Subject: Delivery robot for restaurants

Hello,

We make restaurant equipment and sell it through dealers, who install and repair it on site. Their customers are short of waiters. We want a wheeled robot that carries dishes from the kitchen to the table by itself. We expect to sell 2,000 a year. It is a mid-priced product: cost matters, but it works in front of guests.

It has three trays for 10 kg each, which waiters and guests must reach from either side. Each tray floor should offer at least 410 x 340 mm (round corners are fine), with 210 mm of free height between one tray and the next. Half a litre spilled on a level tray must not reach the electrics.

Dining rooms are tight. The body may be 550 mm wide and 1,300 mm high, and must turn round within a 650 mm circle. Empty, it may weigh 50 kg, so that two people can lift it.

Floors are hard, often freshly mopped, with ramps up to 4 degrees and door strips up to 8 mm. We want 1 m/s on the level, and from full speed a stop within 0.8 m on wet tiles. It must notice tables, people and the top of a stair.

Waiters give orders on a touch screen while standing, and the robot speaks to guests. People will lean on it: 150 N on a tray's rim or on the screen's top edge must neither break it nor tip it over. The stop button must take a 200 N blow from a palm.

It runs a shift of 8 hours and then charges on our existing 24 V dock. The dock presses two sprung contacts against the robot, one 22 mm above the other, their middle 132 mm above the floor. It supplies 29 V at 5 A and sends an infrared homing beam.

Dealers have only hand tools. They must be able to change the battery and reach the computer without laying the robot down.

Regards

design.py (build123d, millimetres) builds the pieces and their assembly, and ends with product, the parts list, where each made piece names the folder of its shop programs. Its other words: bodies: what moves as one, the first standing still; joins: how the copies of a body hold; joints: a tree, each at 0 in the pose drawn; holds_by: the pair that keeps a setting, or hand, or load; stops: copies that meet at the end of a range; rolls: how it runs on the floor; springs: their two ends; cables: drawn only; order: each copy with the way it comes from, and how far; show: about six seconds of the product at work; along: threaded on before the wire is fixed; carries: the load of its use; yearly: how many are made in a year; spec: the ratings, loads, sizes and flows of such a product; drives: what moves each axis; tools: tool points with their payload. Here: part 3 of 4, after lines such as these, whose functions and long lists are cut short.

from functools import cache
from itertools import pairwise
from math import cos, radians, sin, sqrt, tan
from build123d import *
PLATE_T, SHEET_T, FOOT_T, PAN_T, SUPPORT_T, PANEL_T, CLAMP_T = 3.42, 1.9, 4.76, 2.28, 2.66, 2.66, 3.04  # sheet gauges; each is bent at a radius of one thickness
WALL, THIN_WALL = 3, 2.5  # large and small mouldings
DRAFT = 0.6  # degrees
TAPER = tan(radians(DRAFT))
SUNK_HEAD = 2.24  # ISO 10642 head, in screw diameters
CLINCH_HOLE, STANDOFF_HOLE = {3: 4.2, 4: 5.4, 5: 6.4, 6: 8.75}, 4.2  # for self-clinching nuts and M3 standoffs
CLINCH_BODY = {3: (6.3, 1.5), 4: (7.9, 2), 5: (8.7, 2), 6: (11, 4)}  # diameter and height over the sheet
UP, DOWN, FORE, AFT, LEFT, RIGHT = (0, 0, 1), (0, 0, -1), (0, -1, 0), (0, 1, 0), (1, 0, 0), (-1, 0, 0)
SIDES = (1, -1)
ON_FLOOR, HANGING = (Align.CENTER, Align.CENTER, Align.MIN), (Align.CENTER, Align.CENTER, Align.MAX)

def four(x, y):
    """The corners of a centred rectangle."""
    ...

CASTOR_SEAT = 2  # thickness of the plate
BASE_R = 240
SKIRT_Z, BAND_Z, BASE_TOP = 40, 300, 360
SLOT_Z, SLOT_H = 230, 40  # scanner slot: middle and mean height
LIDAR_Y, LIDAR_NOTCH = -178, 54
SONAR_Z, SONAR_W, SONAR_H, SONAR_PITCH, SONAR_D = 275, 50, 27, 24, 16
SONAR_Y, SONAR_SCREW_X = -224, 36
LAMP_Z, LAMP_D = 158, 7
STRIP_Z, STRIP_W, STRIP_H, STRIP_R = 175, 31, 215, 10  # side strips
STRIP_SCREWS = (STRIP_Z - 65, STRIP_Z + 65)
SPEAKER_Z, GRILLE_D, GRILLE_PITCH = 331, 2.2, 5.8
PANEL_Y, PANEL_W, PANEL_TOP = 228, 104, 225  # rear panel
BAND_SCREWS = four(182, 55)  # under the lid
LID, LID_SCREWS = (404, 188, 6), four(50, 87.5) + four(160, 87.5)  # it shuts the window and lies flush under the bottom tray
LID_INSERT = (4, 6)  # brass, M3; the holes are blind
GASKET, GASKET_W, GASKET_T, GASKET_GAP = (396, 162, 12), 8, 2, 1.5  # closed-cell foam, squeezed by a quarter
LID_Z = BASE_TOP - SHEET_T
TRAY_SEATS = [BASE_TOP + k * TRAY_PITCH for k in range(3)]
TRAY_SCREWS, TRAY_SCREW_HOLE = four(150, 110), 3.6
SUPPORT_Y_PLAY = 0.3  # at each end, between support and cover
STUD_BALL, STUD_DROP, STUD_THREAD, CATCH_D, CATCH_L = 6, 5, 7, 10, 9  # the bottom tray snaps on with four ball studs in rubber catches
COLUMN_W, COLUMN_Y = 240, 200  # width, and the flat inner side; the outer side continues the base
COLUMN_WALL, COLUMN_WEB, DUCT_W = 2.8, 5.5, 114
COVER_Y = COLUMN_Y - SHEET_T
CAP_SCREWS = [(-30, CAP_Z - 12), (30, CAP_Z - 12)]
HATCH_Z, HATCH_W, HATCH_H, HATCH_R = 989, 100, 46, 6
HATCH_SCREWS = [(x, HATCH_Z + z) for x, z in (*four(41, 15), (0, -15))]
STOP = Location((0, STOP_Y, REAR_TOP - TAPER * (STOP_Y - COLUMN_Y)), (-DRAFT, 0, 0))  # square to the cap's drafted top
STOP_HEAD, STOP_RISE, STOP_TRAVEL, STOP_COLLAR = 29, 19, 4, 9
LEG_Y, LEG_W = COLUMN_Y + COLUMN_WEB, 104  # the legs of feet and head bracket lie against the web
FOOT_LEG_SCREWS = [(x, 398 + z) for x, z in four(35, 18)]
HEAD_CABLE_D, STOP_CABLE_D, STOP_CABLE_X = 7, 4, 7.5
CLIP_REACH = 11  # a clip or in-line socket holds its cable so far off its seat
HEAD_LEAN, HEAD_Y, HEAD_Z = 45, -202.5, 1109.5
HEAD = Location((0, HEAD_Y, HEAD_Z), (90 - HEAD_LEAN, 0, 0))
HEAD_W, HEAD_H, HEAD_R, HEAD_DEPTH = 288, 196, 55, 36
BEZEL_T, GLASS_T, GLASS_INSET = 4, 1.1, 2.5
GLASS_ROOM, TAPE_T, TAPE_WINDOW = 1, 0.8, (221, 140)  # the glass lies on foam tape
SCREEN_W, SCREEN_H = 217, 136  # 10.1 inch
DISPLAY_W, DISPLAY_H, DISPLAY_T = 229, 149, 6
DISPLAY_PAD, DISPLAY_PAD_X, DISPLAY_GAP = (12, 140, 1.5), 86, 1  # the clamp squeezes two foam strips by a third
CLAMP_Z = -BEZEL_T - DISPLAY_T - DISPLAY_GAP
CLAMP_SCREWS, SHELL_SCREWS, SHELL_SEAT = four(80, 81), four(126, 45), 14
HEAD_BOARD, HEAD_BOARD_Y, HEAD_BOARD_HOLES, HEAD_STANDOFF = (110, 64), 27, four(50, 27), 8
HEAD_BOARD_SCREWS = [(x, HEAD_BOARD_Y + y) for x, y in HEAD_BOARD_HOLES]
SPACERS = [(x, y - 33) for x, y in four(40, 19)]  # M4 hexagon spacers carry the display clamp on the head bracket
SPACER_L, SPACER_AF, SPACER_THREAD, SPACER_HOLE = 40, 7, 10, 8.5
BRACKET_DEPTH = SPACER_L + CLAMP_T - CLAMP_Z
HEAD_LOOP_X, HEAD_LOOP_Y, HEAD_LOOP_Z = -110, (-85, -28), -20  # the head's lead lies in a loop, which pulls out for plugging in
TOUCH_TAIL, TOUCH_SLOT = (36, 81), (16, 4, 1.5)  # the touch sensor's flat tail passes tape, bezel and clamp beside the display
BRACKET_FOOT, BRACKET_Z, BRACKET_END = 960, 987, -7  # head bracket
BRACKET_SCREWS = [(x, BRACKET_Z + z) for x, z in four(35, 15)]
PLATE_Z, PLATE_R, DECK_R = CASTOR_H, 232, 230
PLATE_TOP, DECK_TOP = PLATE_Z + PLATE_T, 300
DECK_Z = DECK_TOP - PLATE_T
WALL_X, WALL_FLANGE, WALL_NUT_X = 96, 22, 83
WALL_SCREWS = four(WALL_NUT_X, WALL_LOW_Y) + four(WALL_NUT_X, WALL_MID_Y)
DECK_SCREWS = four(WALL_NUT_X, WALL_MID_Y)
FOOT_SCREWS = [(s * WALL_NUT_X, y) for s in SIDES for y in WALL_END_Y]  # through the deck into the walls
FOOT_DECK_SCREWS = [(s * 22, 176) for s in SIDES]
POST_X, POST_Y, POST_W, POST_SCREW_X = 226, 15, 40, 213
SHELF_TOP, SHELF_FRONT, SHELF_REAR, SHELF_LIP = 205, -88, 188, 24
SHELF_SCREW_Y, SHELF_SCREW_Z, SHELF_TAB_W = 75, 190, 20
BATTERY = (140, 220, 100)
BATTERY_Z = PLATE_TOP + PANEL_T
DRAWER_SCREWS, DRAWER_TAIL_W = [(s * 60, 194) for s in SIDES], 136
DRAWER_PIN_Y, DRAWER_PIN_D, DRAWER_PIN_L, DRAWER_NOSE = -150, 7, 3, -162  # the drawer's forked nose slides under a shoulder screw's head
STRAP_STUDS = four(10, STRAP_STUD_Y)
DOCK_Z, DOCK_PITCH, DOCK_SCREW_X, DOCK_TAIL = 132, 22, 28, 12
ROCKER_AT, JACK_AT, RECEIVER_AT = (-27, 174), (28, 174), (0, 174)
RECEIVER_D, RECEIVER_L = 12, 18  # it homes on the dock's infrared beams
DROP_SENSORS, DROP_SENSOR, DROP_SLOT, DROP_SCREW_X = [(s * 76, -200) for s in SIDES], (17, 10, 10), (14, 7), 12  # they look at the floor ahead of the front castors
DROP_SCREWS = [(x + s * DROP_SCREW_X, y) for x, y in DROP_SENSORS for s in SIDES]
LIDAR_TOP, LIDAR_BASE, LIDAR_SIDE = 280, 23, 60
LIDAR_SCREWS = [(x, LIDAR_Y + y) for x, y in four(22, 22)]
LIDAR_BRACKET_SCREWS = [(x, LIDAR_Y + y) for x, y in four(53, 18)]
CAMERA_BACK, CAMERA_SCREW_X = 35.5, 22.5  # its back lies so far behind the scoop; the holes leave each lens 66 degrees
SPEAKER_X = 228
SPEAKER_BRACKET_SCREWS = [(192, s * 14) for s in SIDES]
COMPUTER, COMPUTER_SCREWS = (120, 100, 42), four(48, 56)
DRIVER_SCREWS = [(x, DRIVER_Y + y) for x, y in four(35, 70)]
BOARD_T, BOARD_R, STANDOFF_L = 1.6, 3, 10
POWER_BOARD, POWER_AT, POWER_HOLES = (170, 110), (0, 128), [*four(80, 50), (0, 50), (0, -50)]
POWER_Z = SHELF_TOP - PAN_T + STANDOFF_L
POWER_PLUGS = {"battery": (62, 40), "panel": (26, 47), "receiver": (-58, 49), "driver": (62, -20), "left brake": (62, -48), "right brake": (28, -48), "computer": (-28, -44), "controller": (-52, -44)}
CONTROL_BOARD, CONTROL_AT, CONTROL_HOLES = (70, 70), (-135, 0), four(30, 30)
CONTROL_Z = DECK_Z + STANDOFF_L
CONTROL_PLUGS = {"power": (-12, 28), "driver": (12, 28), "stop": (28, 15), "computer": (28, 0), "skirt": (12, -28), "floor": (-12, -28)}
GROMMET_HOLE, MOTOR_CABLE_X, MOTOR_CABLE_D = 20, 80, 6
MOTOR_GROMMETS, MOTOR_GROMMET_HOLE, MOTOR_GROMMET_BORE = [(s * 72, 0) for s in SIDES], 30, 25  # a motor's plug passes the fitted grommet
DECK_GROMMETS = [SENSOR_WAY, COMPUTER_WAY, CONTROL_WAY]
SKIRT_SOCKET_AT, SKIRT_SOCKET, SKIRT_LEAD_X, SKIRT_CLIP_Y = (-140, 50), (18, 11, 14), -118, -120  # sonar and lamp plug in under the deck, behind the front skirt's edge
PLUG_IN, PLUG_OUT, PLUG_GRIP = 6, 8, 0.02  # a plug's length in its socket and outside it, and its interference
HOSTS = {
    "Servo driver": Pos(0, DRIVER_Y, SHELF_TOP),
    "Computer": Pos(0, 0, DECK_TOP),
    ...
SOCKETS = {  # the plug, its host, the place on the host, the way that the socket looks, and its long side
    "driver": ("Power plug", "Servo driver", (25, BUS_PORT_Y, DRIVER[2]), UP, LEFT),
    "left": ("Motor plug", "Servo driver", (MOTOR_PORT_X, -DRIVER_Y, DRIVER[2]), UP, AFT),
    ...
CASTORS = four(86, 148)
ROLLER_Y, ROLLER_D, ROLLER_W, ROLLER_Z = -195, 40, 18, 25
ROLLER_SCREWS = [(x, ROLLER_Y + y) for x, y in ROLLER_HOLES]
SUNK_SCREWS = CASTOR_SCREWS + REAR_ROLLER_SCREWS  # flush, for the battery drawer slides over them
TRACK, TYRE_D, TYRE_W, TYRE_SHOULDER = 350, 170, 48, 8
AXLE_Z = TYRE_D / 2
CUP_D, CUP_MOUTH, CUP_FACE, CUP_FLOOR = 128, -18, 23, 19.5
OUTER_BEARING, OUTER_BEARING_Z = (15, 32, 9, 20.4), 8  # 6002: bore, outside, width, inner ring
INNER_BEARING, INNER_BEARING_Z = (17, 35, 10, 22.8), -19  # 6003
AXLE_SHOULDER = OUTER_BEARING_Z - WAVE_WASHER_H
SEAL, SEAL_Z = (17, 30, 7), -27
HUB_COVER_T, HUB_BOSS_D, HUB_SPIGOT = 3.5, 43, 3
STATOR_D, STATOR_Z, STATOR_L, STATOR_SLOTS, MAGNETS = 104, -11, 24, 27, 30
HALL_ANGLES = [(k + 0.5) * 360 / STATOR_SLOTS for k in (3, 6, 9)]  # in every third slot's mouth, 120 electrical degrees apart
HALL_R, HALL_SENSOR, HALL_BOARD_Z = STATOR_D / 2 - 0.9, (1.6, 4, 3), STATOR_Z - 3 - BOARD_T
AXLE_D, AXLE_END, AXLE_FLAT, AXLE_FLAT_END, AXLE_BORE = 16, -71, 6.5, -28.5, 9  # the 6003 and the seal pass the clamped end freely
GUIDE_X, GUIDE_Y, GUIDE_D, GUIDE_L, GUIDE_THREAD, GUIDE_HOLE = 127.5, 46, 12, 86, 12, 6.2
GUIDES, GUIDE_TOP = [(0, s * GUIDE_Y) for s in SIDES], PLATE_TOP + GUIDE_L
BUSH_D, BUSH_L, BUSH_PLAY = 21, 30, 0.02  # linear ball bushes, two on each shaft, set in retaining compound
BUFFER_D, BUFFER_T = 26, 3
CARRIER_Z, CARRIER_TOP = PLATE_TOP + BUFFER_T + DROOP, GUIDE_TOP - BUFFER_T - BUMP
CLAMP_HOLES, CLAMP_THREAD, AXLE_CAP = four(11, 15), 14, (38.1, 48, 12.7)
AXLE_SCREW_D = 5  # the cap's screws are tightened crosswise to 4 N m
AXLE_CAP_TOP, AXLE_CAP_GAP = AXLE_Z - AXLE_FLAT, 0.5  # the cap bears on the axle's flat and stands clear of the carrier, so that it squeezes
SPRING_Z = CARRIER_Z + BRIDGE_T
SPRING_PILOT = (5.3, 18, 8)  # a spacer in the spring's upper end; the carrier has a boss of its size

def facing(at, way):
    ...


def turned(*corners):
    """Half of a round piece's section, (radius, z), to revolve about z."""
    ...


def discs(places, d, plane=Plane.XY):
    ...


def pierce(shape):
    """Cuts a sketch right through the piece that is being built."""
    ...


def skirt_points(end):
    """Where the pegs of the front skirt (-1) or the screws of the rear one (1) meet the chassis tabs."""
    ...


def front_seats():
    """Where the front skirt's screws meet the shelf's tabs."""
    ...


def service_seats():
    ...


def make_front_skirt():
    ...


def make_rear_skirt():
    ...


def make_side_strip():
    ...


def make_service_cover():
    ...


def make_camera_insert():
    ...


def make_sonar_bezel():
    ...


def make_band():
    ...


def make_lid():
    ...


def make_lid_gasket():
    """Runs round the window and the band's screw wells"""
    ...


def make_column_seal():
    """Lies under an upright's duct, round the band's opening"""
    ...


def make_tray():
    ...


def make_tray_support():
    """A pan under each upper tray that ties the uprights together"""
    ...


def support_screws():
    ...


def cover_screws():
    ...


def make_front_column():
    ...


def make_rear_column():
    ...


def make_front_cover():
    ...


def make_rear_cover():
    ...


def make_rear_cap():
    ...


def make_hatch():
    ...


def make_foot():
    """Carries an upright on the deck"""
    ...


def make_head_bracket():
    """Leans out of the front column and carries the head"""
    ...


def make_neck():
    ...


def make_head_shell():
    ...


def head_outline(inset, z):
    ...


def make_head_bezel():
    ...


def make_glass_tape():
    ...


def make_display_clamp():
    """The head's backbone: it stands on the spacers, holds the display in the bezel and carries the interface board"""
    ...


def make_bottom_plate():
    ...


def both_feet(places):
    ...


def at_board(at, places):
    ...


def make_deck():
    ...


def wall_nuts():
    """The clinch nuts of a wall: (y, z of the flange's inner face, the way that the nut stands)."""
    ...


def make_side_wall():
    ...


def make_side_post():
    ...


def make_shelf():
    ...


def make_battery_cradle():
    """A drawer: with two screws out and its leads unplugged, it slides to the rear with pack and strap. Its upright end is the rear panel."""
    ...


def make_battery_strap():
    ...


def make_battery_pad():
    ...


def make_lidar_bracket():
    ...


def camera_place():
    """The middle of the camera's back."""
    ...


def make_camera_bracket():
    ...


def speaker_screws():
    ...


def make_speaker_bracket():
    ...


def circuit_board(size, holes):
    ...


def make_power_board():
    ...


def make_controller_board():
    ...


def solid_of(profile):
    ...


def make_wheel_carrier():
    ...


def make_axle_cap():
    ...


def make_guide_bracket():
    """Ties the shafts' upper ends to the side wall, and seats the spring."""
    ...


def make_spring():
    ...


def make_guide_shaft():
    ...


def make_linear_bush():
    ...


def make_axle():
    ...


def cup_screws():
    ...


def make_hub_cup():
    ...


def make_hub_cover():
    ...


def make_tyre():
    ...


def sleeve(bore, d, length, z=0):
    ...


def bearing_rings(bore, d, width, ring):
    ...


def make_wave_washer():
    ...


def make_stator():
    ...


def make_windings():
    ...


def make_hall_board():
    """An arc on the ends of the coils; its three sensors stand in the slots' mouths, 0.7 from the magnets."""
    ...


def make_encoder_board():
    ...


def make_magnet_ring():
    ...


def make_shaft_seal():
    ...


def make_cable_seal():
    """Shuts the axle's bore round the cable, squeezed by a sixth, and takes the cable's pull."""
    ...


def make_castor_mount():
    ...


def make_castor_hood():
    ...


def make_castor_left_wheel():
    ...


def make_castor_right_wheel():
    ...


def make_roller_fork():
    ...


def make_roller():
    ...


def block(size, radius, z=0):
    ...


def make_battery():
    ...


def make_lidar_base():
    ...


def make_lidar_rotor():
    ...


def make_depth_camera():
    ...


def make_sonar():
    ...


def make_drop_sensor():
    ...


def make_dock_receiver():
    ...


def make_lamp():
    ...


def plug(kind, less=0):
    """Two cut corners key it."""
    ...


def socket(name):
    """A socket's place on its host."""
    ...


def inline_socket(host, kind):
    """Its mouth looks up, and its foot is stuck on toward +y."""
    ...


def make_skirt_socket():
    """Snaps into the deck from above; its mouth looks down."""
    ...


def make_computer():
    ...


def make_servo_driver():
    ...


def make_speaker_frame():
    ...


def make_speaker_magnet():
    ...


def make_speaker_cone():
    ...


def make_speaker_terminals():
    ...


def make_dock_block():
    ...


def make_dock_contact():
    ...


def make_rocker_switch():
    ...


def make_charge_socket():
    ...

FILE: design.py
def make_stop_body():
    with BuildPart() as body:
        revolve(turned((0, -9.5), (8, -9.5), (8, 0), (12.5, 0), (12.5, 1), (10.5, 3.5, 3), (10.5, STOP_COLLAR - 2), (11.5, STOP_COLLAR), (9.1, STOP_COLLAR), (9.1, 0.6), (0, 0.6)), Axis.Z)
    return body.part


def make_stop_head():
    """A mushroom, whose rim passes over the collar."""
    r, foot, rim, roof = STOP_HEAD / 2, 0.6 + STOP_TRAVEL, STOP_COLLAR + 1, STOP_COLLAR + STOP_TRAVEL + 0.5
    with BuildPart() as head:
        revolve(turned((0, foot), (9, foot), (9, roof), (12, roof), (12, rim), (r, rim, 2), (r, STOP_RISE, 4), (0, STOP_RISE)), Axis.Z)
    return head.part


def make_stop_nut():
    with BuildPart() as nut:
        add(sleeve(16, 20, 4))
        with PolarLocations(10, 12):
            Cylinder(1, 10, mode=Mode.SUBTRACT)
    return nut.part


def make_stop_contacts():
    with BuildPart() as contacts:
        add(block((20, 20, -6), 2))
        with GridLocations(0, 8.8, 1, 2):
            Box(17.8, 8.5, 18.5, align=HANGING)
        with GridLocations(15, 8.8, 2, 2):  # solder tabs
            Box(0.5, 2.8, 24.5, align=HANGING)
    return contacts.part


def make_touch_glass():
    with BuildPart() as glass:
        extrude(head_outline(GLASS_INSET, 0), -GLASS_T)
    return glass.part


def make_display():
    with BuildPart() as display:
        add(block((DISPLAY_W, DISPLAY_H, DISPLAY_T), 1))
        add(block((SCREEN_W - 1, SCREEN_H - 1, DISPLAY_T + 2.6), 2))
    return display.part


def make_head_board():
    with BuildPart() as board:
        add(circuit_board(HEAD_BOARD, HEAD_BOARD_HOLES))
        add(block((40, 30, -6), 1))  # processor under its shield
        with Locations((0, 6 - HEAD_BOARD[1] / 2, 0), (0, HEAD_BOARD[1] / 2 - 5, 0)):  # sockets for the column's cable and the display's
            Box(32, 10, 8, align=HANGING)
        with Locations((TOUCH_TAIL[0], HEAD_BOARD[1] / 2 - 5, 0)):  # socket for the touch sensor's tail
            Box(12, 10, 6, align=HANGING)
        with Locations(*four(45, 0)[:2]):
            Box(12, 16, 3, align=HANGING)  # radio modules
    return board.part


# ---- Standard fasteners and fittings


def screw(d, length, head, key):
    """head: its half section above the seat; key: the hexagon's width across flats."""
    tip = 0.12 * d
    with BuildPart() as part:
        revolve(turned((0, -length), (d / 2 - tip, -length), (d / 2, tip - length), *head, (0, head[-1][1])), Axis.Z)
        with BuildSketch(Plane.XY.offset(head[-1][1])):
            RegularPolygon(key / 2, 6, major_radius=False)
        extrude(amount=-0.35 * d, mode=Mode.SUBTRACT)
    return part.part


def tapping_screw(d, length):
    r, h = 0.95 * d, 0.83 * d
    with BuildPart() as part:
        revolve(turned((0, -length), (0.1 * d, -length), (d / 2, 0.8 * d - length), (d / 2, 0), (r, 0), (r, h / 2), (0.65 * d, h), (0, h)), Axis.Z)
        with Locations((0, 0, h)):
            for turn in (0, 90):
                Box(d, 0.2 * d, 0.5 * d, rotation=(0, 0, turn), align=HANGING, mode=Mode.SUBTRACT)
    return part.part


@cache
def standard(name):
    """A screw by its standard name, such as ISO4762 M4x12."""
    family, size = name.split()
    d, length = (float(v) for v in size.lstrip("M").split("x"))
    if family == "TAPPING":
        return tapping_screw(d, length)
    r, key = d / 2, {3: 2, 4: 2.5, 5: 3, 6: 4}[d]
    if family == "ISO4762":
        big = {3: 5.5, 4: 7, 5: 8.5, 6: 10}[d] / 2
        return screw(d, length, [(r, 0), (big, 0), (big, 0.9 * d), (0.9 * big, d)], {3: 2.5, 4: 3, 5: 4, 6: 5}[d])
    if family == "ISO7380":
        big = {3: 5.7, 4: 7.6, 5: 9.5, 6: 10.5}[d] / 2
        return screw(d, length, [(r, 0), (big, 0), (big, 0.08 * d), (0.82 * big, 0.33 * d), (0.48 * big, 0.55 * d)], key)
    return screw(d, length, [(r, (1 - SUNK_HEAD) * r), (SUNK_HEAD * r, 0)], key)


def nut(d, height, collar=0):
    flats = {4: 7, 5: 8, 8: 13, 12: 18}[d]
    with BuildPart() as part:
        with BuildSketch():
            RegularPolygon(flats / 2, 6, major_radius=False)
        extrude(amount=height)
        Cylinder(0.46 * flats, height + collar, align=ON_FLOOR)
        pierce(discs([(0, 0)], d))
    return part.part


def clinch_nut(d):
    shank, (body, height) = CLINCH_HOLE[d], CLINCH_BODY[d]
    with BuildPart() as nut:
        revolve(turned((d / 2, -0.9), (shank / 2, -0.9), (shank / 2, 0), (body / 2, 0), (body / 2, height), (d / 2, height)), Axis.Z)
    return nut.part


def make_spacer():
    with BuildPart() as spacer:
        with BuildSketch():
            RegularPolygon(SPACER_AF / 2, 6, major_radius=False, rotation=30)
        extrude(amount=SPACER_L)
        with Locations((0, 0, 0), (0, 0, SPACER_L - SPACER_THREAD)):
            Cylinder(2, SPACER_THREAD, align=ON_FLOOR, mode=Mode.SUBTRACT)
    return spacer.part


def cable_clip(d):
    """Stuck on at z = 0; it grips a cable that runs along its y."""
    with BuildPart() as clip:
        add(block((16, 16, 1.5), 2))
        with BuildSketch(Plane.XZ):
            Rectangle(3, CLIP_REACH, align=(Align.CENTER, Align.MIN))
            with Locations((0, CLIP_REACH)):
                Circle(d / 2 + 1.2)
                Circle(d / 2, mode=Mode.SUBTRACT)
                Rectangle(0.7 * d, d, align=(Align.CENTER, Align.MIN), mode=Mode.SUBTRACT)
        extrude(amount=4, both=True)
    return clip.part


def make_drawer_pin():
    """A shoulder screw DIN 923, M5 x 3."""
    r = DRAWER_PIN_D / 2
    with BuildPart() as pin:
        add(solid_of([(4.8, DRAWER_PIN_L + 2.7), (5.5, DRAWER_PIN_L + 2), (5.5, DRAWER_PIN_L), (r, DRAWER_PIN_L), (r, 0), (2.5, 0), (2.5, -6.4), (1.9, -7)]))
        with Locations((0, 0, DRAWER_PIN_L + 2.7)):
            Box(12, 1.2, 1.3, align=HANGING, mode=Mode.SUBTRACT)
    return pin.part


def make_ball_stud():
    """Its collar seats under the tray at z = 0, and its screw forms a thread in the boss."""
    with BuildPart() as stud:
        add(solid_of([(0.4, STUD_THREAD), (1.45, STUD_THREAD - 2), (1.45, 0), (1.75, 0), (1.75, -STUD_DROP)]))
        with BuildSketch():
            RegularPolygon(2.75, 6, major_radius=False)
        extrude(amount=-1.5)
        with Locations((0, 0, -STUD_DROP)):
            Sphere(STUD_BALL / 2)
    return stud.part


def make_ball_catch():
    """A rubber cup whose throat is a millimetre narrower than the ball."""
    r, throat = CATCH_D / 2, STUD_BALL / 2 - 0.5
    with BuildPart() as catch:
        revolve(turned((r - 1, -0.2), (r, -0.2), (r, 1 - CATCH_L), (r - 0.7, -CATCH_L), (1, -CATCH_L), (1, -STUD_DROP), (throat, -STUD_DROP), (throat, -2.8), (r - 1.5, -1.7)), Axis.Z)
        with Locations((0, 0, -STUD_DROP)):
            Sphere(STUD_BALL / 2, mode=Mode.SUBTRACT)
    return catch.part


def grommet(hole, bore, t):
    r, lip = hole / 2, hole / 2 + 2
    with BuildPart() as part:
        revolve(turned((bore / 2, 2), (lip, 2, 0.8), (lip, 0), (r, 0), (r, -t), (lip, -t), (lip, -t - 2, 0.8), (bore / 2, -t - 2)), Axis.Z)
    return part.part


# ---- Where things sit

ABOUT_TURN = Rot(0, 0, 180)
BOTH_ENDS = [Location(), ABOUT_TURN]  # rear, front; or left, right
MOTORS = [Plane((s * TRACK / 2, 0, AXLE_Z), x_dir=DOWN, z_dir=(s, 0, 0)).location for s in SIDES]
CARRIERS = [Pos(s * GUIDE_X, 0, 0) for s in SIDES]
CASTOR_PLACES = [Location((x, y, PLATE_Z), (0, 0, 90)) for x, y in CASTORS]  # the wheels trail toward +y
LIDAR = Pos(0, LIDAR_Y, LIDAR_TOP)
SPEAKERS = [Plane((s * SPEAKER_X, 0, SPEAKER_Z), x_dir=(0, 0, s), z_dir=(s, 0, 0)).location for s in SIDES]
ROLLERS = [Pos(0, s * ROLLER_Y, 0) for s in SIDES]  # front, rear
HEAD_BOARD_Z = CLAMP_Z - HEAD_STANDOFF - BOARD_T
ANTENNAS = [(s * 85, HEAD_BOARD_Y, THIN_WALL - HEAD_DEPTH) for s in SIDES]
SKIRT_CLIPS = [  # on the slot's roof for the sonar's lead, and under its floor for the lamp's
    Location((SKIRT_LEAD_X, SKIRT_CLIP_Y, SLOT_Z + s * (SLOT_H / 2 + WALL - TAPER * (SKIRT_CLIP_Y + BASE_R / 2))), (-s * DRAFT, 90 - 90 * s, 0)) for s in SIDES
]


def on_panel(x, z, y=PANEL_Y):
    return Plane((x, y, z), x_dir=RIGHT, z_dir=AFT).location


def level(places, z, way, frame=Location()):
    """Screws in a level face; way: where their heads look."""
    return [frame * facing((x, y, z), way) for x, y in places]


def upright(places, y, way, frame=Location()):
    return [frame * facing((x, y, z), way) for x, z in places]


SCREWS = {  # every metric screw without a lock nut has a dry thread-locking patch
    "Hub screw": ("ISO7380 M3x10", [p for m in MOTORS for p in level(cup_screws(), CUP_MOUTH - HUB_COVER_T, DOWN, m)]),
    "Axle screw": (f"ISO4762 M{AXLE_SCREW_D}x25", [p for c in CARRIERS for p in level(CLAMP_HOLES, AXLE_CAP_TOP - AXLE_CAP[2], DOWN, c)]),
    "Guide screw": ("ISO4762 M6x12", [p for z, way in ((PLATE_Z, DOWN), (GUIDE_TOP + PLATE_T, UP)) for c in CARRIERS for p in level(GUIDES, z, way, c)]),
    "Pilot screw": ("ISO4762 M5x16", [c * facing((0, 0, GUIDE_TOP - SPRING_PILOT[2]), DOWN) for c in CARRIERS]),
    "Castor screw": ("ISO10642 M4x12", level(SUNK_SCREWS, PLATE_TOP, UP)),
    "Roller screw": ("ISO7380 M4x10", level(ROLLER_SCREWS, PLATE_Z - CASTOR_SEAT, DOWN)),
    "Camera screw": ("ISO7380 M3x6", level([(s * CAMERA_SCREW_X, 0) for s in SIDES], -SHEET_T, DOWN, camera_place())),
    "Wall screw": ("ISO7380 M6x10", level(WALL_SCREWS, PLATE_Z, DOWN)),
    "Drawer screw": ("ISO4762 M5x10", level(DRAWER_SCREWS, BATTERY_Z, UP)),
    "Drop sensor screw": ("ISO7380 M3x6", level(DROP_SCREWS, PLATE_TOP + 1.5, UP)),
    "Driver screw": ("ISO7380 M4x8", level(DRIVER_SCREWS, SHELF_TOP + 3, UP)),
    "Power board screw": ("ISO7380 M3x6", level(at_board(POWER_AT, POWER_HOLES), POWER_Z + BOARD_T, UP)),
    "Shelf screw": ("ISO7380 M5x12", [facing((s * (WALL_X + PLATE_T), end * SHELF_SCREW_Y, SHELF_SCREW_Z), (s, 0, 0)) for s in SIDES for end in SIDES]),
    "Dock screw": ("ISO7380 M4x8", upright([(s * DOCK_SCREW_X, DOCK_Z) for s in SIDES], PANEL_Y - PANEL_T, FORE)),

    "Strip screw": ("TAPPING 3.5x9.5", [facing((s * (POST_X - SHEET_T), POST_Y, z), (-s, 0, 0)) for s in SIDES for z in STRIP_SCREWS]),
    "Post screw": ("ISO7380 M4x8", [facing((s * POST_SCREW_X, POST_Y, z), way) for z, way in ((PLATE_Z, DOWN), (DECK_TOP, UP)) for s in SIDES]),
    "Lidar screw": ("ISO7380 M3x6", level(LIDAR_SCREWS, LIDAR_TOP + SHEET_T, UP)),
    "Lidar bracket screw": ("ISO4762 M3x5", level(LIDAR_BRACKET_SCREWS, DECK_Z - SHEET_T, DOWN)),
    "Deck screw": ("ISO7380 M6x10", level(DECK_SCREWS, DECK_TOP, UP)),
    "Controller screw": ("ISO7380 M3x6", level(at_board(CONTROL_AT, CONTROL_HOLES), CONTROL_Z + BOARD_T, UP)),
    "Computer screw": ("ISO7380 M3x6", level(COMPUTER_SCREWS, DECK_TOP + 2, UP)),
    "Speaker screw": ("ISO7380 M3x6", [p for place in SPEAKERS for p in level(speaker_screws(), 0.8, UP, place)]),
    "Speaker bracket screw": ("ISO7380 M3x6", level(both_feet(SPEAKER_BRACKET_SCREWS), DECK_TOP + SHEET_T, UP)),
    "Foot screw": ("ISO4762 M6x16", level(both_feet(FOOT_SCREWS), DECK_TOP + FOOT_T, UP)),
    "Foot deck screw": ("ISO4762 M6x16", level(both_feet(FOOT_DECK_SCREWS), DECK_TOP + FOOT_T, UP)),
    "Band screw": ("ISO7380 M4x10", level(BAND_SCREWS, DECK_TOP + WALL, UP)),
    "Lid screw": ("ISO7380 M3x8", level(LID_SCREWS, BASE_TOP, UP)),
    "Column screw": ("ISO10642 M6x16", [p for end in BOTH_ENDS for p in upright(FOOT_LEG_SCREWS, COLUMN_Y, FORE, end)]),
    "Bracket screw": ("ISO10642 M6x16", upright(BRACKET_SCREWS, -COLUMN_Y, AFT)),
    "Cap screw": ("ISO10642 M4x12", upright(CAP_SCREWS, COLUMN_Y, FORE)),
    "Cover screw": ("ISO4762 M4x8", [p for end in BOTH_ENDS for p in upright(cover_screws(), COVER_Y, FORE, end)]),
    "Hatch screw": ("ISO10642 M3x8", upright(HATCH_SCREWS, COVER_Y, FORE)),
    "Clamp screw": ("TAPPING 2.9x9.5", level(CLAMP_SCREWS, CLAMP_Z - CLAMP_T, DOWN, HEAD)),
    "Head board screw": ("ISO7380 M3x6", level(HEAD_BOARD_SCREWS, HEAD_BOARD_Z, DOWN, HEAD)),
    "Shell screw": ("TAPPING 2.9x9.5", level(SHELL_SCREWS, -SHELL_SEAT - 2, DOWN, HEAD)),
    "Spacer screw": ("ISO10642 M4x10", level(SPACERS, CLAMP_Z, UP, HEAD)),
    "Head screw": ("ISO4762 M4x12", level(SPACERS, -BRACKET_DEPTH - FOOT_T, DOWN, HEAD)),
    "Tray screw": ("TAPPING 2.9x9.5", [p for z in TRAY_SEATS[1:] for p in level(TRAY_SCREWS, z - SUPPORT_T, DOWN)]),
    "Support screw": ("ISO7380 M5x12", [p for end in BOTH_ENDS for p in upright(support_screws(), COVER_Y - SUPPORT_Y_PLAY - SUPPORT_T, FORE, end)]),
    "Sonar screw": ("TAPPING 2.9x9.5", upright([(s * SONAR_SCREW_X, SONAR_Z) for s in SIDES], SONAR_Y + BOARD_T, AFT)),
    "Front skirt screw": ("ISO7380 M4x10", [facing((x, y - WALL, z), FORE) for x, y, z in front_seats()]),
    "Rear skirt screw": ("ISO7380 M4x10", [facing((x, y + WALL, z), AFT) for x, y, z in skirt_points(1)]),
    "Service screw": ("TAPPING 2.9x9.5", [facing((x, y - 2, z), FORE) for x, y, z in service_seats()]),
}
NUTS = {
    "Pilot": (5, SPRING_PILOT[2] + PLATE_T, ["Guide bracket-1", "Guide bracket-2"]),
    "Roller": (4, CASTOR_SEAT + PLATE_T + SHEET_T, ["Camera bracket-1"]),
    "Drawer": (5, PANEL_T + PLATE_T, ["Bottom plate-1"]),
    "Driver": (4, 3 + PAN_T, ["Shelf-1"]),
    "Shelf": (5, PLATE_T + SHEET_T + PAN_T, ["Shelf-1"]),
    "Front skirt": (4, WALL + PAN_T, ["Shelf-1"]),
    "Post": (4, PLATE_T + SHEET_T, 2 * ["Side post-1", "Side post-2"]),
    "Speaker": (3, 0.8 + SHEET_T, ["Speaker bracket-1", "Speaker bracket-2"]),
    "Foot deck": (6, FOOT_T + PLATE_T, ["Deck-1"]),
    "Band": (4, WALL + PLATE_T, ["Deck-1"]),
    "Rear skirt": (4, WALL + PLATE_T, ["Bottom plate-1", "Deck-1"]),
    "Column": (6, COLUMN_WEB + FOOT_T, ["Foot-1", "Foot-2"]),
    "Bracket": (6, COLUMN_WEB + FOOT_T, ["Head bracket-1"]),
}


def at(places, piece):
    return [place * piece for place in places]


def screws(name):
    return at(SCREWS[name][1], standard(SCREWS[name][0]))


def nut_places(name):
    return [place * facing((0, 0, -NUTS[name][1]), DOWN) for place in SCREWS[f"{name} screw"][1]]


def nuts(name):
    return at(nut_places(name), clinch_nut(NUTS[name][0]))


def plugs(kind):
    return at([HOSTS[host] * socket(name) for name, (its_kind, host, *_) in SOCKETS.items() if its_kind == kind], plug(kind))


def in_motors(piece, z=0):
    return [motor * Pos(0, 0, z) * piece for motor in MOTORS]


def on_guides(piece, *heights):
    return [carrier * Pos(x, y, z) * piece for z in heights for carrier in CARRIERS for x, y in GUIDES]


def on_carriers(piece, z):
    return [carrier * Pos(0, 0, z) * piece for carrier in CARRIERS]


if __name__ == "__main__":
    small_rings, large_rings = bearing_rings(*OUTER_BEARING), bearing_rings(*INNER_BEARING)
    standoff, insert = sleeve(3, STANDOFF_HOLE, STANDOFF_L), sleeve(4, 5, 8, -8)
    assembly = Compound(children=[
        Location() * make_bottom_plate(),  # Bottom plate-1
        *at(BOTH_ENDS, make_side_wall()),  # Side wall
        *at([end * facing((WALL_NUT_X, y, z), way) for end in BOTH_ENDS for y, z, way in wall_nuts()], clinch_nut(6)),  # Clinch nut
        *at([Pos(0, POST_Y, 0) * end for end in BOTH_ENDS], make_side_post()),  # Side post
        Location() * make_deck(),  # Deck-1
        Location() * make_shelf(),  # Shelf-1
        Location() * make_battery_cradle(),  # Battery cradle-1
        Pos(0, DRAWER_PIN_Y, PLATE_TOP) * make_drawer_pin(),  # Drawer pin-1
        *at(level(STRAP_STUDS, PLATE_TOP, UP), solid_of([(1.9, 12), (2.5, 11.4), (2.5, 0)])),  # Strap stud
        *at(level(STRAP_STUDS, BATTERY_Z + SHEET_T, UP), nut(5, 4.7, 1.5)),  # Strap nut
        Pos(0, 0, BATTERY_Z) * make_battery(),  # Battery-1
        Pos(0, 0, BATTERY_Z + BATTERY[2] - 1) * make_battery_pad(),  # Battery pad-1
        Location() * make_battery_strap(),  # Battery strap-1
        on_panel(0, DOCK_Z) * make_dock_block(),  # Dock block-1
        *at([on_panel(0, DOCK_Z + s * DOCK_PITCH / 2) for s in SIDES], make_dock_contact()),  # Dock contact
        on_panel(*ROCKER_AT) * make_rocker_switch(),  # Main switch-1
        on_panel(*JACK_AT) * make_charge_socket(),  # Charge socket-1
        on_panel(*JACK_AT, PANEL_Y - PANEL_T - 4) * nut(8, 4),  # Socket nut-1
        on_panel(*RECEIVER_AT) * make_dock_receiver(),  # Dock receiver-1
        on_panel(*RECEIVER_AT, PANEL_Y - PANEL_T - 6) * nut(12, 6),  # Receiver nut-1
        *at(level(DROP_SENSORS, PLATE_TOP, UP), make_drop_sensor()),  # Drop sensor
        HOSTS["Servo driver"] * make_servo_driver(),  # Servo driver-1
        Pos(*POWER_AT, POWER_Z) * make_power_board(),  # Power board-1
        Pos(*CONTROL_AT, CONTROL_Z) * make_controller_board(),  # Controller board-1
        *at(level(at_board(POWER_AT, POWER_HOLES), SHELF_TOP - PAN_T, UP) + level(at_board(CONTROL_AT, CONTROL_HOLES), DECK_Z, UP), standoff),  # Standoff
        HOSTS["Computer"] * make_computer(),  # Computer-1
        HOSTS["Skirt socket"] * make_skirt_socket(),  # Skirt socket-1
        HOSTS["Head socket"] * inline_socket("Head socket", "Head plug"),  # Head socket-1
        HOSTS["Stop socket"] * inline_socket("Stop socket", "Stop plug"),  # Stop socket-1
        HOSTS["Servo driver"] * socket("driver") * plug("Power plug"),  # Power plug-1
        HOSTS["Computer"] * socket("computer") * plug("Logic plug"),  # Logic plug-1
        HOSTS["Computer"] * socket("controller") * plug("Serial plug"),  # Serial plug-1
        HOSTS["Skirt socket"] * socket("skirt") * plug("Skirt plug"),  # Skirt plug-1
        HOSTS["Stop socket"] * socket("stop") * plug("Stop plug"),  # Stop plug-1
        *plugs("Motor plug"),  # Motor plug
        *plugs("Signal plug"),  # Signal plug
        *plugs("Speaker plug"),  # Speaker plug
        *plugs("Head plug"),  # Head plug
        *at(level(DECK_GROMMETS, DECK_TOP, UP), grommet(GROMMET_HOLE, 15, PLATE_T)),  # Deck grommet
        *at(level(MOTOR_GROMMETS, SHELF_TOP, UP), grommet(MOTOR_GROMMET_HOLE, MOTOR_GROMMET_BORE, PAN_T)),  # Shelf grommet
        *at(BOTH_ENDS, make_speaker_bracket()),  # Speaker bracket
        *at(SPEAKERS, make_speaker_frame()),  # Speaker frame
        *at(SPEAKERS, make_speaker_magnet()),  # Speaker magnet
        *at(SPEAKERS, make_speaker_cone()),  # Speaker cone
        *at(SPEAKERS, make_speaker_terminals()),  # Speaker terminals
        Location() * make_lidar_bracket(),  # Lidar bracket-1
        LIDAR * make_lidar_base(),  # Lidar base-1
        LIDAR * make_lidar_rotor(),  # Lidar rotor-1
        Location() * make_camera_bracket(),  # Camera bracket-1
        camera_place() * make_depth_camera(),  # Depth camera-1
        *at(CASTOR_PLACES, make_castor_mount()),  # Castor mount
        *at(CASTOR_PLACES, make_castor_hood()),  # Castor hood
        *at(CASTOR_PLACES, make_castor_left_wheel()),  # Castor left wheel
        *at(CASTOR_PLACES, make_castor_right_wheel()),  # Castor right wheel
        *at(level(SUNK_SCREWS, PLATE_Z - CASTOR_SEAT, DOWN), nut(4, 3.2, 1.8)),  # Castor nut
        *at([place * Pos(0, 0, PLATE_Z) for place in ROLLERS], make_roller_fork()),  # Roller fork
        *at([place * facing((0, 0, ROLLER_Z), LEFT) for place in ROLLERS], make_roller()),  # Roller
        *on_guides(make_guide_shaft(), PLATE_TOP),  # Guide shaft
        *on_guides(sleeve(GUIDE_D - 0.5, BUFFER_D, BUFFER_T), PLATE_TOP, GUIDE_TOP - BUFFER_T),  # Buffer
        *at(CARRIERS, make_wheel_carrier()),  # Wheel carrier
        *on_guides(make_linear_bush(), CARRIER_Z, CARRIER_TOP - BUSH_L),  # Linear bush
        *on_carriers(make_axle_cap(), AXLE_CAP_TOP),  # Axle cap
        *on_carriers(make_spring(), SPRING_Z),  # Spring
        *on_carriers(sleeve(*SPRING_PILOT), GUIDE_TOP - SPRING_PILOT[2]),  # Spring pilot
        *at(BOTH_ENDS, make_guide_bracket()),  # Guide bracket
        *in_motors(make_axle()),  # Axle
        *in_motors(make_cable_seal(), AXLE_END),  # Cable seal
        *in_motors(make_stator()),  # Stator
        *in_motors(make_windings()),  # Windings
        *in_motors(make_hall_board()),  # Hall board
        *in_motors(make_encoder_board()),  # Encoder board
        *in_motors(make_wave_washer(), AXLE_SHOULDER),  # Wave washer
        *in_motors(make_hub_cup()),  # Hub cup
        *in_motors(make_magnet_ring()),  # Magnet ring
        *in_motors(make_hub_cover()),  # Hub cover
        *in_motors(sleeve(HUB_BOSS_D + 0.05, HUB_BOSS_D + 7, 4.5), INNER_BEARING_Z + 5),  # Encoder ring
        *in_motors(small_rings[0], OUTER_BEARING_Z),  # Cup bearing inner
        *in_motors(small_rings[1], OUTER_BEARING_Z),  # Cup bearing outer
        *in_motors(large_rings[0], INNER_BEARING_Z),  # Cover bearing inner
        *in_motors(large_rings[1], INNER_BEARING_Z),  # Cover bearing outer
        *in_motors(make_shaft_seal(), SEAL_Z),  # Shaft seal
        *in_motors(make_tyre()),  # Tyre
        Location() * make_front_skirt(),  # Front skirt-1
        Location() * make_rear_skirt(),  # Rear skirt-1
        *at([Location(), Pos(0, 0, 2 * STRIP_Z) * Rot(0, 180, 0)], make_side_strip()),  # Side strip
        *at([Pos(0, 0, SLOT_Z) * Rot(0, turn, 0) for turn in (0, 180)], make_service_cover()),  # Service cover
        Location() * make_camera_insert(),  # Camera insert-1
        Pos(0, 0, SONAR_Z) * make_sonar_bezel(),  # Sonar bezel-1
        Location((0, SONAR_Y, SONAR_Z), (90, 0, 0)) * make_sonar(),  # Sonar-1
        facing((0, -BASE_R, LAMP_Z), FORE) * make_lamp(),  # Lamp-1
        *at(SKIRT_CLIPS, cable_clip(3)),  # Skirt clip
        Location() * make_band(),  # Band-1
        *at(level(LID_SCREWS, LID_Z, UP), sleeve(3, *LID_INSERT, -LID_INSERT[1])),  # Lid insert
        Pos(0, 0, LID_Z - GASKET_GAP) * make_lid_gasket(),  # Lid gasket-1
        Pos(0, 0, LID_Z) * make_lid(),  # Lid-1
        *at([end * Pos(0, 0, BASE_TOP) for end in BOTH_ENDS], make_column_seal()),  # Column seal
        *at(level(TRAY_SCREWS, BASE_TOP, UP), make_ball_catch()),  # Ball catch
        *at(level(TRAY_SCREWS, BASE_TOP, UP), make_ball_stud()),  # Ball stud
        *at(BOTH_ENDS, make_foot()),  # Foot
        Location() * make_rear_column(),  # Rear column-1
        ABOUT_TURN * make_front_column(),  # Front column-1
        Location() * make_rear_cover(),  # Rear cover-1
        ABOUT_TURN * make_front_cover(),  # Front cover-1
        Location() * make_rear_cap(),  # Rear cap-1
        *at(upright(CAP_SCREWS, LEG_Y, FORE), insert),  # Cap insert
        *at(upright(HATCH_SCREWS, COVER_Y + WALL, FORE), sleeve(3, 4, 6, -6)),  # Hatch insert
        Location((0, COVER_Y, HATCH_Z), (90, 0, 0)) * make_hatch(),  # Hatch-1
        STOP * make_stop_body(),  # Stop body-1
        STOP * make_stop_head(),  # Stop button-1
        STOP * Pos(0, 0, -COLUMN_WALL - 4) * make_stop_nut(),  # Stop nut-1
        STOP * Pos(0, 0, -9.5) * make_stop_contacts(),  # Stop contacts-1
        *at([Pos(0, 0, z) for z in TRAY_SEATS], make_tray()),  # Tray
        *at([Pos(0, 0, z) for z in TRAY_SEATS[1:]], make_tray_support()),  # Tray support
        Location() * make_head_bracket(),  # Head bracket-1
        Plane((0, -LEG_Y - FOOT_T, BRACKET_Z), x_dir=LEFT, z_dir=FORE).location * cable_clip(HEAD_CABLE_D),  # Head cable clip-1
        HEAD * make_neck(),  # Neck-1
        HEAD * make_head_shell(),  # Head shell-1
        *at(level(SPACERS, -BRACKET_DEPTH, UP, HEAD), make_spacer()),  # Head spacer
        *at([HEAD * Pos(place) for place in ANTENNAS], block((12, 50, 0.4), 1)),  # Antenna
        HEAD * make_head_bezel(),  # Head bezel-1
        HEAD * Pos(0, 0, -GLASS_T - TAPE_T) * make_glass_tape(),  # Glass tape-1
        HEAD * make_touch_glass(),  # Touch glass-1
        HEAD * Pos(0, 0, CLAMP_Z + DISPLAY_GAP) * make_display(),  # Display-1
        *at([HEAD * Pos(s * DISPLAY_PAD_X, 0, CLAMP_Z) for s in SIDES], block(DISPLAY_PAD, 1)),  # Display pad
        HEAD * Pos(0, 0, CLAMP_Z - CLAMP_T) * make_display_clamp(),  # Display clamp-1
        *at(level(HEAD_BOARD_SCREWS, CLAMP_Z, DOWN, HEAD), sleeve(3, STANDOFF_HOLE, HEAD_STANDOFF)),  # Head standoff
        HEAD * Pos(0, HEAD_BOARD_Y, HEAD_BOARD_Z) * make_head_board(),  # Head board-1
        *nuts("Pilot"),  # Pilot nut
        *nuts("Roller"),  # Roller nut
        *nuts("Drawer"),  # Drawer nut
        *nuts("Front skirt"),  # Front skirt nut
        *nuts("Driver"),  # Driver nut
        *nuts("Shelf"),  # Shelf nut
        *nuts("Post"),  # Post nut
        *nuts("Speaker"),  # Speaker nut
        *nuts("Foot deck"),  # Foot deck nut
        *nuts("Band"),  # Band nut
        *nuts("Rear skirt"),  # Rear skirt nut
        *nuts("Column"),  # Column nut
        *nuts("Bracket"),  # Bracket nut
        *screws("Hub screw"),  # Hub screw
        *screws("Axle screw"),  # Axle screw
        *screws("Guide screw"),  # Guide screw
        *screws("Pilot screw"),  # Pilot screw
        *screws("Castor screw"),  # Castor screw
        *screws("Roller screw"),  # Roller screw
        *screws("Camera screw"),  # Camera screw
        *screws("Wall screw"),  # Wall screw
        *screws("Drawer screw"),  # Drawer screw
        *screws("Drop sensor screw"),  # Drop sensor screw
        *screws("Driver screw"),  # Driver screw
        *screws("Power board screw"),  # Power board screw
        *screws("Shelf screw"),  # Shelf screw
        *screws("Dock screw"),  # Dock screw
        *screws("Strip screw"),  # Strip screw
        *screws("Post screw"),  # Post screw
        *screws("Lidar screw"),  # Lidar screw
        *screws("Lidar bracket screw"),  # Lidar bracket screw
        *screws("Deck screw"),  # Deck screw
        *screws("Controller screw"),  # Controller screw
        *screws("Computer screw"),  # Computer screw
        *screws("Speaker screw"),  # Speaker screw
        *screws("Speaker bracket screw"),  # Speaker bracket screw
        *screws("Foot screw"),  # Foot screw
        *screws("Foot deck screw"),  # Foot deck screw
        *screws("Band screw"),  # Band screw
        *screws("Lid screw"),  # Lid screw
        *screws("Column screw"),  # Column screw
        *screws("Bracket screw"),  # Bracket screw
        *screws("Cap screw"),  # Cap screw
        *screws("Cover screw"),  # Cover screw
        *screws("Hatch screw"),  # Hatch screw
        *screws("Clamp screw"),  # Clamp screw
        *screws("Head board screw"),  # Head board screw
        *screws("Shell screw"),  # Shell screw
        *screws("Spacer screw"),  # Spacer screw
        *screws("Head screw"),  # Head screw
        *screws("Tray screw"),  # Tray screw
        *screws("Support screw"),  # Support screw
        *screws("Sonar screw"),  # Sonar screw
        *screws("Front skirt screw"),  # Front skirt screw
        *screws("Rear skirt screw"),  # Rear skirt screw
        *screws("Service screw"),  # Service screw
    ])


# ---- The product


def copies(name, first=1, last=None):
    """Names of a piece's copies; all of them, if it is a screw."""
    return [f"{name}-{k}" for k in range(first, (last or len(SCREWS[name][1])) + 1)]


def made(material, finish, *names):
    return {name: {"folder": name.lower().replace(" ", "_"), "material": material, "finish": finish} for name in names}


def unit(bought, material, finish, grams, **more):
    return {"bought": bought, "material": material, "finish": finish, "grams": grams, **more}


def tapped(d, pitch, places, z0, z1, male=False):
    return [{"male": male, "d": d, "pitch": pitch, "from": [x, y, z0], "to": [x, y, z1]} for x, y in places]


def put(names, way=UP, travel=60):
    return {"put": [names] if isinstance(names, str) else names, "from": list(way), "travel": travel}


def group(name, first, *steps):
    return {"group": name, "steps": [{"put": [first]}, *steps]}


def guide(names, *moves):
    """Brings pieces in round a corner; the moves lead from their place outward."""
    return {"put": [names] if isinstance(names, str) else names, "path": [list(move) for move in moves]}


def fasten(name, first=1, last=None, travel=25):
    """Drives screws whose heads all look the same way."""
    return put(copies(name, first, last), Plane(SCREWS[name][1][first - 1]).z_dir, travel)


def nut_hosts(name):
    """Each clinch nut's copy, the sheet that it sits in, and the way that it stands."""
    places, sheets = nut_places(name), NUTS[name][2]
    return [(f"{name} nut-{k + 1}", sheets[k * len(sheets) // len(places)], Plane(place).z_dir) for k, place in enumerate(places)]


def clinched(sheet):
    """Presses the nuts into a sheet, one side after the other."""
    sides = {}
    for nut_copy, host, way in (entry for name in NUTS for entry in nut_hosts(name)):
        if host == sheet:
            sides.setdefault(tuple(round(v) for v in way), []).append(nut_copy)
    return group(f"{sheet} with nuts", sheet, *[put(names, way, 12) for way, names in sides.items()])


def hinge(name, on, moves, where, axis, **more):
    return {"name": name, "type": "hinge", "on": on, "moves": moves, "at": list(where), "axis": list(axis), **more}


def lead(d, *corners, finish="black rubber", first=("frame", 0)):
    """A cable through corners, bent at 3.3 diameters. first: the body that carries its first so many points."""
    points = [Vector(c) for c in corners]
    ways = [(b - a).normalized() for a, b in pairwise(points)]
    through = [(points[0], ways[0])]
    for corner, a, b in zip(points[1:], ways, ways[1:]):
        back = 3.3 * d * tan(radians(a.get_angle(b) / 2))
        through += [(corner - a * back, a), (corner + b * back, b)]
    through.append((points[-1], ways[-1]))
    return {"d": d, "finish": finish, "through": [[first[0] if k < first[1] else "frame", list(p), list(way)] for k, (p, way) in enumerate(through)]}


def point(frame, *local):
    return (frame * Pos(*local)).position


def power(name, z=POWER_Z + BOARD_T):
    return (*at_board(POWER_AT, [POWER_PLUGS[name]])[0], z)


def control(name, z=CONTROL_Z + BOARD_T):
    return (*at_board(CONTROL_AT, [CONTROL_PLUGS[name]])[0], z)


def port(name, z=None):
    """Where a cable leaves its plug, or the point at height z over it."""
    back = point(HOSTS[SOCKETS[name][1]] * socket(name), 0, 0, PLUG_OUT)
    return (back.X, back.Y, z or back.Z)


def plug_copy(name):
    kind = SOCKETS[name][0]
    return f"{kind}-{[other for other in SOCKETS if SOCKETS[other][0] == kind].index(name) + 1}"


def plug_in(*names):
    """Pushes plugs home; the hand comes from above."""
    return [guide(plug_copy(name), Vector(SOCKETS[name][3]) * 12, (0, 0, 80)) for name in names]


def beside(place, dx):
    return (place[0] + dx, *place[1:])


def through(way, dx, dy, *heights):
    """Corners of a cable that passes a grommet, beside its middle."""
    return [(way[0] + dx, way[1] + dy, z) for z in heights]


def from_rear(d, start, rise, top, name, dx=0, finish="black rubber"):
    """From low in the base, round the shelf's rear edge, down on to the power board; dx: beside its plug's middle."""
    x, _, z = start
    return lead(d, start, (x, rise, z), (x, rise, top), beside(power(name, top), dx), beside(power(name), dx), finish=finish)


def from_skirt(d, clip, dx, *corners):
    """From the front skirt through its clip and past the slot's back, up into the skirt's plug."""
    x, y, _ = end = beside(port("skirt"), dx)
    run = point(SKIRT_CLIPS[0], 0, 60, CLIP_REACH).Z
    held = [point(clip, 0, along, CLIP_REACH) for along in (-50, 60)]
    rise = [(held[1].X - 8, held[1].Y, run)] if held[1].Z < SLOT_Z else []
    return lead(d, *corners, *held, *rise, (x, y, run), end, finish="grey rubber")


def hall_lead(motor, body):
    """From the Hall board, under the coils, to the encoder board."""
    side, z = motor * Rot(0, 0, HALL_ANGLES[1]), HALL_BOARD_Z - 0.6
    return lead(1.2, point(side, STATOR_D / 2 - 6, 0, z), point(side, 29, 0, z), point(side, 29, 0, -BOARD_T), first=(body, 4))


def hub_motor(k):
    """Builds the hub motor of one side. Each bearing is pressed in by its outer ring, and then slides on to the axle."""
    out = Vector(SIDES[k - 1], 0, 0)
    return [
        group(f"rotor {k}", f"Hub cup-{k}", put([f"Cup bearing inner-{k}", f"Cup bearing outer-{k}"], -out), put(f"Magnet ring-{k}", -out), put(f"Tyre-{k}", out)),
        group(f"stator {k}", f"Axle-{k}", put([f"{name}-{k}" for name in ("Stator", "Windings", "Hall board", "Encoder board")], out), put(f"Cable seal-{k}", -out, 20), put(f"Wave washer-{k}", out, 20)),
        group(f"cover {k}", f"Hub cover-{k}", put([f"Cover bearing inner-{k}", f"Cover bearing outer-{k}"], out), put(f"Shaft seal-{k}", -out), put(f"Encoder ring-{k}", out)),
        group(f"motor {k}", f"@rotor {k}", put(f"@stator {k}", -out), put(f"@cover {k}", -out, 90), fasten("Hub screw", 6 * k - 5, 6 * k)),
    ]


def bushes(k):
    """The lower and the upper linear bushes of one side."""
    return copies("Linear bush", 2 * k - 1, 2 * k), copies("Linear bush", 2 * k + 3, 2 * k + 4)


def suspension(k):
    """Builds the carrier and the guide bracket of one side. The bushes space the shafts before these are screwed down, so that the slide runs free."""
    lower, upper = bushes(k)
    return [
        group(
            f"carrier {k}", f"Wheel carrier-{k}", put(lower, DOWN), put(upper), put(copies("Guide shaft", 2 * k - 1, 2 * k), UP, 100),
            put(copies("Buffer", 2 * k - 1, 2 * k), DOWN, 30), put(copies("Buffer", 2 * k + 3, 2 * k + 4), UP, 30),
        ),
        group(f"guide bracket {k}", f"@Guide bracket-{k} with nuts", put(f"Spring pilot-{k}", DOWN), fasten("Pilot screw", k, k)),
    ]


def castor(k):
    return [f"Castor {name}-{k}" for name in ("mount", "hood", "left wheel", "right wheel")]


def speaker(k):
    return [f"Speaker {name}-{k}" for name in ("frame", "magnet", "cone", "terminals")]


def wall(k):
    names = copies("Clinch nut", 10 * k - 9, 10 * k)
    return group(f"wall {k}", f"Side wall-{k}", put(names[:4], UP, 20), put(names[4:], DOWN, 20))


WHITE, WHITE_PAINT, GREY_PAINT, DARK_PAINT, BLACK = "#f4f4f4 plastic", "#f4f4f4 paint", "#b4b5b9 paint", "#3a3b3d paint", "black plastic"
HUB_MOTOR = "frameless outer-rotor hub motor 104 x 24, 27 slots, 30 magnets, 24 V 150 W, 5 N m, Hall sensors and encoder reader"
CASTOR, ROLLER = "twin-wheel castor 60, plate 42 x 42, 50 kg", "rigid castor 40 x 18, plate 50 x 36, 74 high, 30 kg"
SCANNER, DOCK = "2D lidar 905 nm, 25 m, 10 Hz, 5 V 2.5 W, with its motor", "docking contact block, 2 fixed plates, 30 V 10 A"
SPEAKER = "full-range loudspeaker 40 x 40 x 18, 4 ohm, 3 W"
STOP_BUTTON = "emergency stop button 16 mm, low 29 mm head, twist release, 2 NC, 24 V 3 A"
SCREEN_WAY, NECK_WAY, STOP_AXIS = Plane(HEAD).z_dir, Plane(HEAD).y_dir, Plane(STOP).z_dir
HANDS = {1: "left", 2: "right"}
TWINS = [(k, hand) for k in range(1, 5) for hand in HANDS.values()]  # the castors' wheels
HEAD_LEAD_Z = HEAD_BOARD_Z - 4
HEAD_CORNER = point(HEAD, 0, HEAD_LOOP_Z - (LEG_Y + FOOT_T + CLIP_REACH + HEAD_Y) / sin(radians(HEAD_LEAN)), HEAD_LOOP_Z)  # over its socket
HEAD_LOOP = [*(point(HEAD, HEAD_LOOP_X, y, HEAD_LOOP_Z) for y in HEAD_LOOP_Y), point(HEAD, 0, HEAD_LOOP_Y[1], HEAD_LEAD_Z)]
STOP_TAB, STOP_RUN = point(STOP, STOP_CABLE_X, 4.4, -34), (STOP_CABLE_X, LEG_Y + CLIP_REACH)
CAMERA_PORT = point(camera_place(), -38, 0, 0)

product = {
    "name": "Three-tray restaurant delivery robot",
    "yearly": 2000,
    "pieces": {
        **made("mild steel S235", DARK_PAINT, "Bottom plate", "Deck", "Side wall", "Side post", "Battery cradle", "Battery strap", "Lidar bracket", "Camera bracket", "Speaker bracket"),
        **made("mild steel S235", "zinc steel", "Foot", "Head bracket", "Guide bracket"),
        **made("aluminium 5052-H32", "aluminium", "Shelf", "Display clamp", "Lid"),
        **made("aluminium 5052-H32", "black paint", "Tray support"),
        **made("aluminium 5052-H32", GREY_PAINT, "Front cover", "Rear cover"),
        **made("aluminium 6063-T6", WHITE_PAINT, "Front column", "Rear column"),
        **made("aluminium 6061-T6", "aluminium", "Axle cap"),
        **made("aluminium A380", "aluminium", "Wheel carrier"),
        **made("aluminium A380", "black paint", "Hub cup", "Hub cover"),
        **made("steel C45", "blackened steel", "Axle"),
        **made("spring steel", "blackened steel", "Spring"),
        **made("rubber NR", "black rubber", "Tyre"),
        **made("foam", "black foam", "Battery pad", "Glass tape", "Lid gasket", "Column seal"),
        **made("ABS", WHITE, "Front skirt", "Rear skirt", "Side strip", "Service cover", "Band", "Rear cap", "Neck", "Head shell"),
        **made("ABS", "#b4b5b9 plastic", "Hatch", "Camera insert"),
        **made("ABS", "#77787b plastic", "Sonar bezel"),
        **made("ABS", "#1e1e20 plastic", "Tray", "Head bezel"),
        **made("FR4", "green", "Power board", "Controller board"),
        **{name: {"bought": size, "finish": "zinc steel"} for name, (size, _) in SCREWS.items()},
        **{f"{name} nut": {"bought": f"CLINCH M{d}"} for name, (d, *_) in NUTS.items()},
        "Clinch nut": {"bought": "CLINCH M6"},
        "Standoff": {"bought": "STANDOFF M3x10"},
        "Head standoff": {"bought": "STANDOFF M3x8"},
        "Cap insert": {"bought": "INSERT M4x8"},
        "Hatch insert": {"bought": "INSERT M3x6"},
        "Lid insert": {"bought": "INSERT M3x6"},
        "Strap stud": {"bought": "STUD M5x12"},
        "Strap nut": {"bought": "ISO7040 M5"},
        "Castor nut": {"bought": "ISO10511 M4"},
        "Socket nut": {"bought": "ISO4035 M8x1"},
        "Receiver nut": {"bought": "ISO4035 M12x1"},
        "Main switch": {"bought": "SWITCH rocker"},
        "Charge socket": {"bought": "JACK 5.5x2.1"},
        "Cup bearing inner": {"bought": "BEARING 6002"},
        "Cup bearing outer": {"bought": "BEARING 6002"},
        "Cover bearing inner": {"bought": "BEARING 6003"},
        "Cover bearing outer": {"bought": "BEARING 6003"},
        "Shaft seal": unit("rotary shaft seal 17 x 30 x 7, type A, nbr", "rubber", "black rubber", 7.4),
        "Cable seal": unit("rubber cable seal for a 9 mm bore and a 6 mm cable", "rubber", "black rubber", 0.6),
        "Stator": unit(HUB_MOTOR, "electrical steel", "steel", 620),
        "Windings": unit(HUB_MOTOR, "copper", "copper", 330),
        "Hall board": unit(HUB_MOTOR, "FR4", "green plastic", 3),
        "Encoder board": unit(HUB_MOTOR, "FR4", "green plastic", 10),
        "Magnet ring": unit(HUB_MOTOR, "steel ring with neodymium magnets", "nickel", 345),
        "Encoder ring": unit("magnetic encoder ring 50 x 43 x 4.5, 4096 counts", "ferrite", "dark grey plastic", 9),
        "Wave washer": unit("wave spring washer for bearing 626, 18.6 x 15.3 x 0.25, 25 N", "spring steel", "bright steel", 0.172, flexible=True),
        "Guide shaft": unit("hardened and ground linear shaft 12 h6 x 86, tapped M6 at both ends", "hardened shaft steel", "ground steel", 71, threads=tapped(6, 1, [(0, 0)], 0, GUIDE_THREAD) + tapped(6, 1, [(0, 0)], GUIDE_L, GUIDE_L - GUIDE_THREAD)),

        "Linear bush": unit("linear ball bush 12 x 21 x 30, standard, 410 N", "bearing steel", "ground steel", 32),
        "Buffer": unit("rubber buffer ring 11.5 x 26 x 3", "rubber", "black rubber", 1.5),
        "Spring pilot": unit("aluminium round spacer M5 x 8, plain, outside 18", "aluminium", "aluminium", 5),
        "Drawer pin": unit("slotted pan head shoulder screw DIN 923 M5 x 3", "zinc steel", "zinc steel", 3.8, threads=tapped(5, 0.8, [(0, 0)], 0, -7, True)),
        "Ball stud": unit("ball stud 6 mm with a 2.9 x 7 screw for plastics", "stainless steel", "stainless steel", 1.6, threads=tapped(2.9, -1.1, [(0, 0)], 0, STUD_THREAD, True)),
        "Ball catch": unit("rubber catch 10 x 9 for a 6 mm ball stud, 15 N", "rubber", "black rubber", 0.6),
        "Deck grommet": unit("rubber grommet for a 20 mm hole, 20 x 15, 3.5 mm panel", "rubber", "black rubber", 2.2, flexible=True),
        "Shelf grommet": unit("rubber grommet for a 30 mm hole, 30 x 25, 2.3 mm panel", "rubber", "black rubber", 2.6, flexible=True),
        "Castor mount": unit(CASTOR, "zinc steel", "zinc steel", 57.4),
        "Castor hood": unit(CASTOR, "pa6", BLACK, 40.5),
        "Castor left wheel": unit(CASTOR, "pa6", BLACK, 28),
        "Castor right wheel": unit(CASTOR, "pa6", BLACK, 28),
        "Roller fork": unit(ROLLER, "steel", "black paint", 71),
        "Roller": unit(ROLLER, "polyurethane", BLACK, 24),
        "Battery": unit("lithium battery pack 24 V 15 Ah, 360 Wh, with protection board and thermistor", "lithium cells", "#202428 plastic", 4000),
        "Servo driver": unit("two-channel hub servo driver 24 V, 15 A a channel, 30 A peak, CAN, regenerative braking", "aluminium", "black paint", 430),
        "Computer": unit("fanless navigation computer 12 V 10 W, with Ethernet, USB and a 2 x 3 W amplifier", "aluminium", "aluminium", 620),
        "Lidar base": unit(SCANNER, "aluminium", "black paint", 120, threads=tapped(3, 0.5, [(x, y - LIDAR_Y) for x, y in LIDAR_SCREWS], 0, -6)),
        "Lidar rotor": unit(SCANNER, "PC", BLACK, 65),
        "Depth camera": unit("depth camera 90 x 25 x 25, USB, 5 V 2 W", "aluminium", "black paint", 75, threads=tapped(3, 0.5, [(s * CAMERA_SCREW_X, 0) for s in SIDES], 0, 6)),
        "Sonar": unit("ultrasonic range sensor, two 16 mm transducers, 5 V 0.1 W", "FR4", "#8c8d90 plastic", 14),
        "Drop sensor": unit("infrared distance sensor 20 to 150 mm, 5 V 12 mA", "ABS", BLACK, 3),
        "Dock receiver": unit("two-eyed infrared docking receiver 38 kHz, M12 x 1 barrel, 5 V 2 mA", "PC", BLACK, 5, threads=tapped(RECEIVER_D, 1, [(0, 0)], -0.5, -RECEIVER_L, True)),
        "Lamp": unit("LED pilot lamp 7 mm, 5 V 10 mA, side lead", "PC", "#e4e4e4 plastic", 2),
        "Speaker frame": unit(SPEAKER, "zinc steel", "zinc steel", 27),
        "Speaker magnet": unit(SPEAKER, "hard ferrite", "black ferrite", 16),
        "Speaker cone": unit(SPEAKER, "paper", "black paper", 0.8, flexible=True),
        "Speaker terminals": unit(SPEAKER, "tinned brass on fibre board", "tin", 0.38),
        "Dock block": unit(DOCK, "PBT-GF30 V0", BLACK, 40, threads=tapped(4, 0.7, [(s * DOCK_SCREW_X, 0) for s in SIDES], 0, 7)),
        "Dock contact": unit(DOCK, "copper", "nickel", 18),
        "Stop body": unit(STOP_BUTTON, "pa6", BLACK, 5, threads=tapped(16, 1, [(0, 0)], -9.5, -0.5, True)),
        "Stop button": unit(STOP_BUTTON, "pa6", "#d01820 plastic", 6),
        "Stop nut": unit(STOP_BUTTON, "pa6", "grey plastic", 1.5, threads=tapped(16, 1, [(0, 0)], 0, 4)),
        "Stop contacts": unit(STOP_BUTTON, "pa6", "grey plastic", 5),
        "Touch glass": unit("capacitive touch glass for 10.1 inch, 283 x 191 x 1.1, toughened", "glass", "clear", 142),
        "Display": unit("LCD module 10.1 inch, 1280 x 800, 12 V 3 W", "glass", "#dfe3e8 plastic", 240),
        "Head board": unit("Android interface board with touch controller and radios, 12 V 5 W", "FR4", "green plastic", 60),
        "Display pad": unit("self-adhesive foam strip 12 x 140 x 1.5", "foam", "black foam", 0.3),
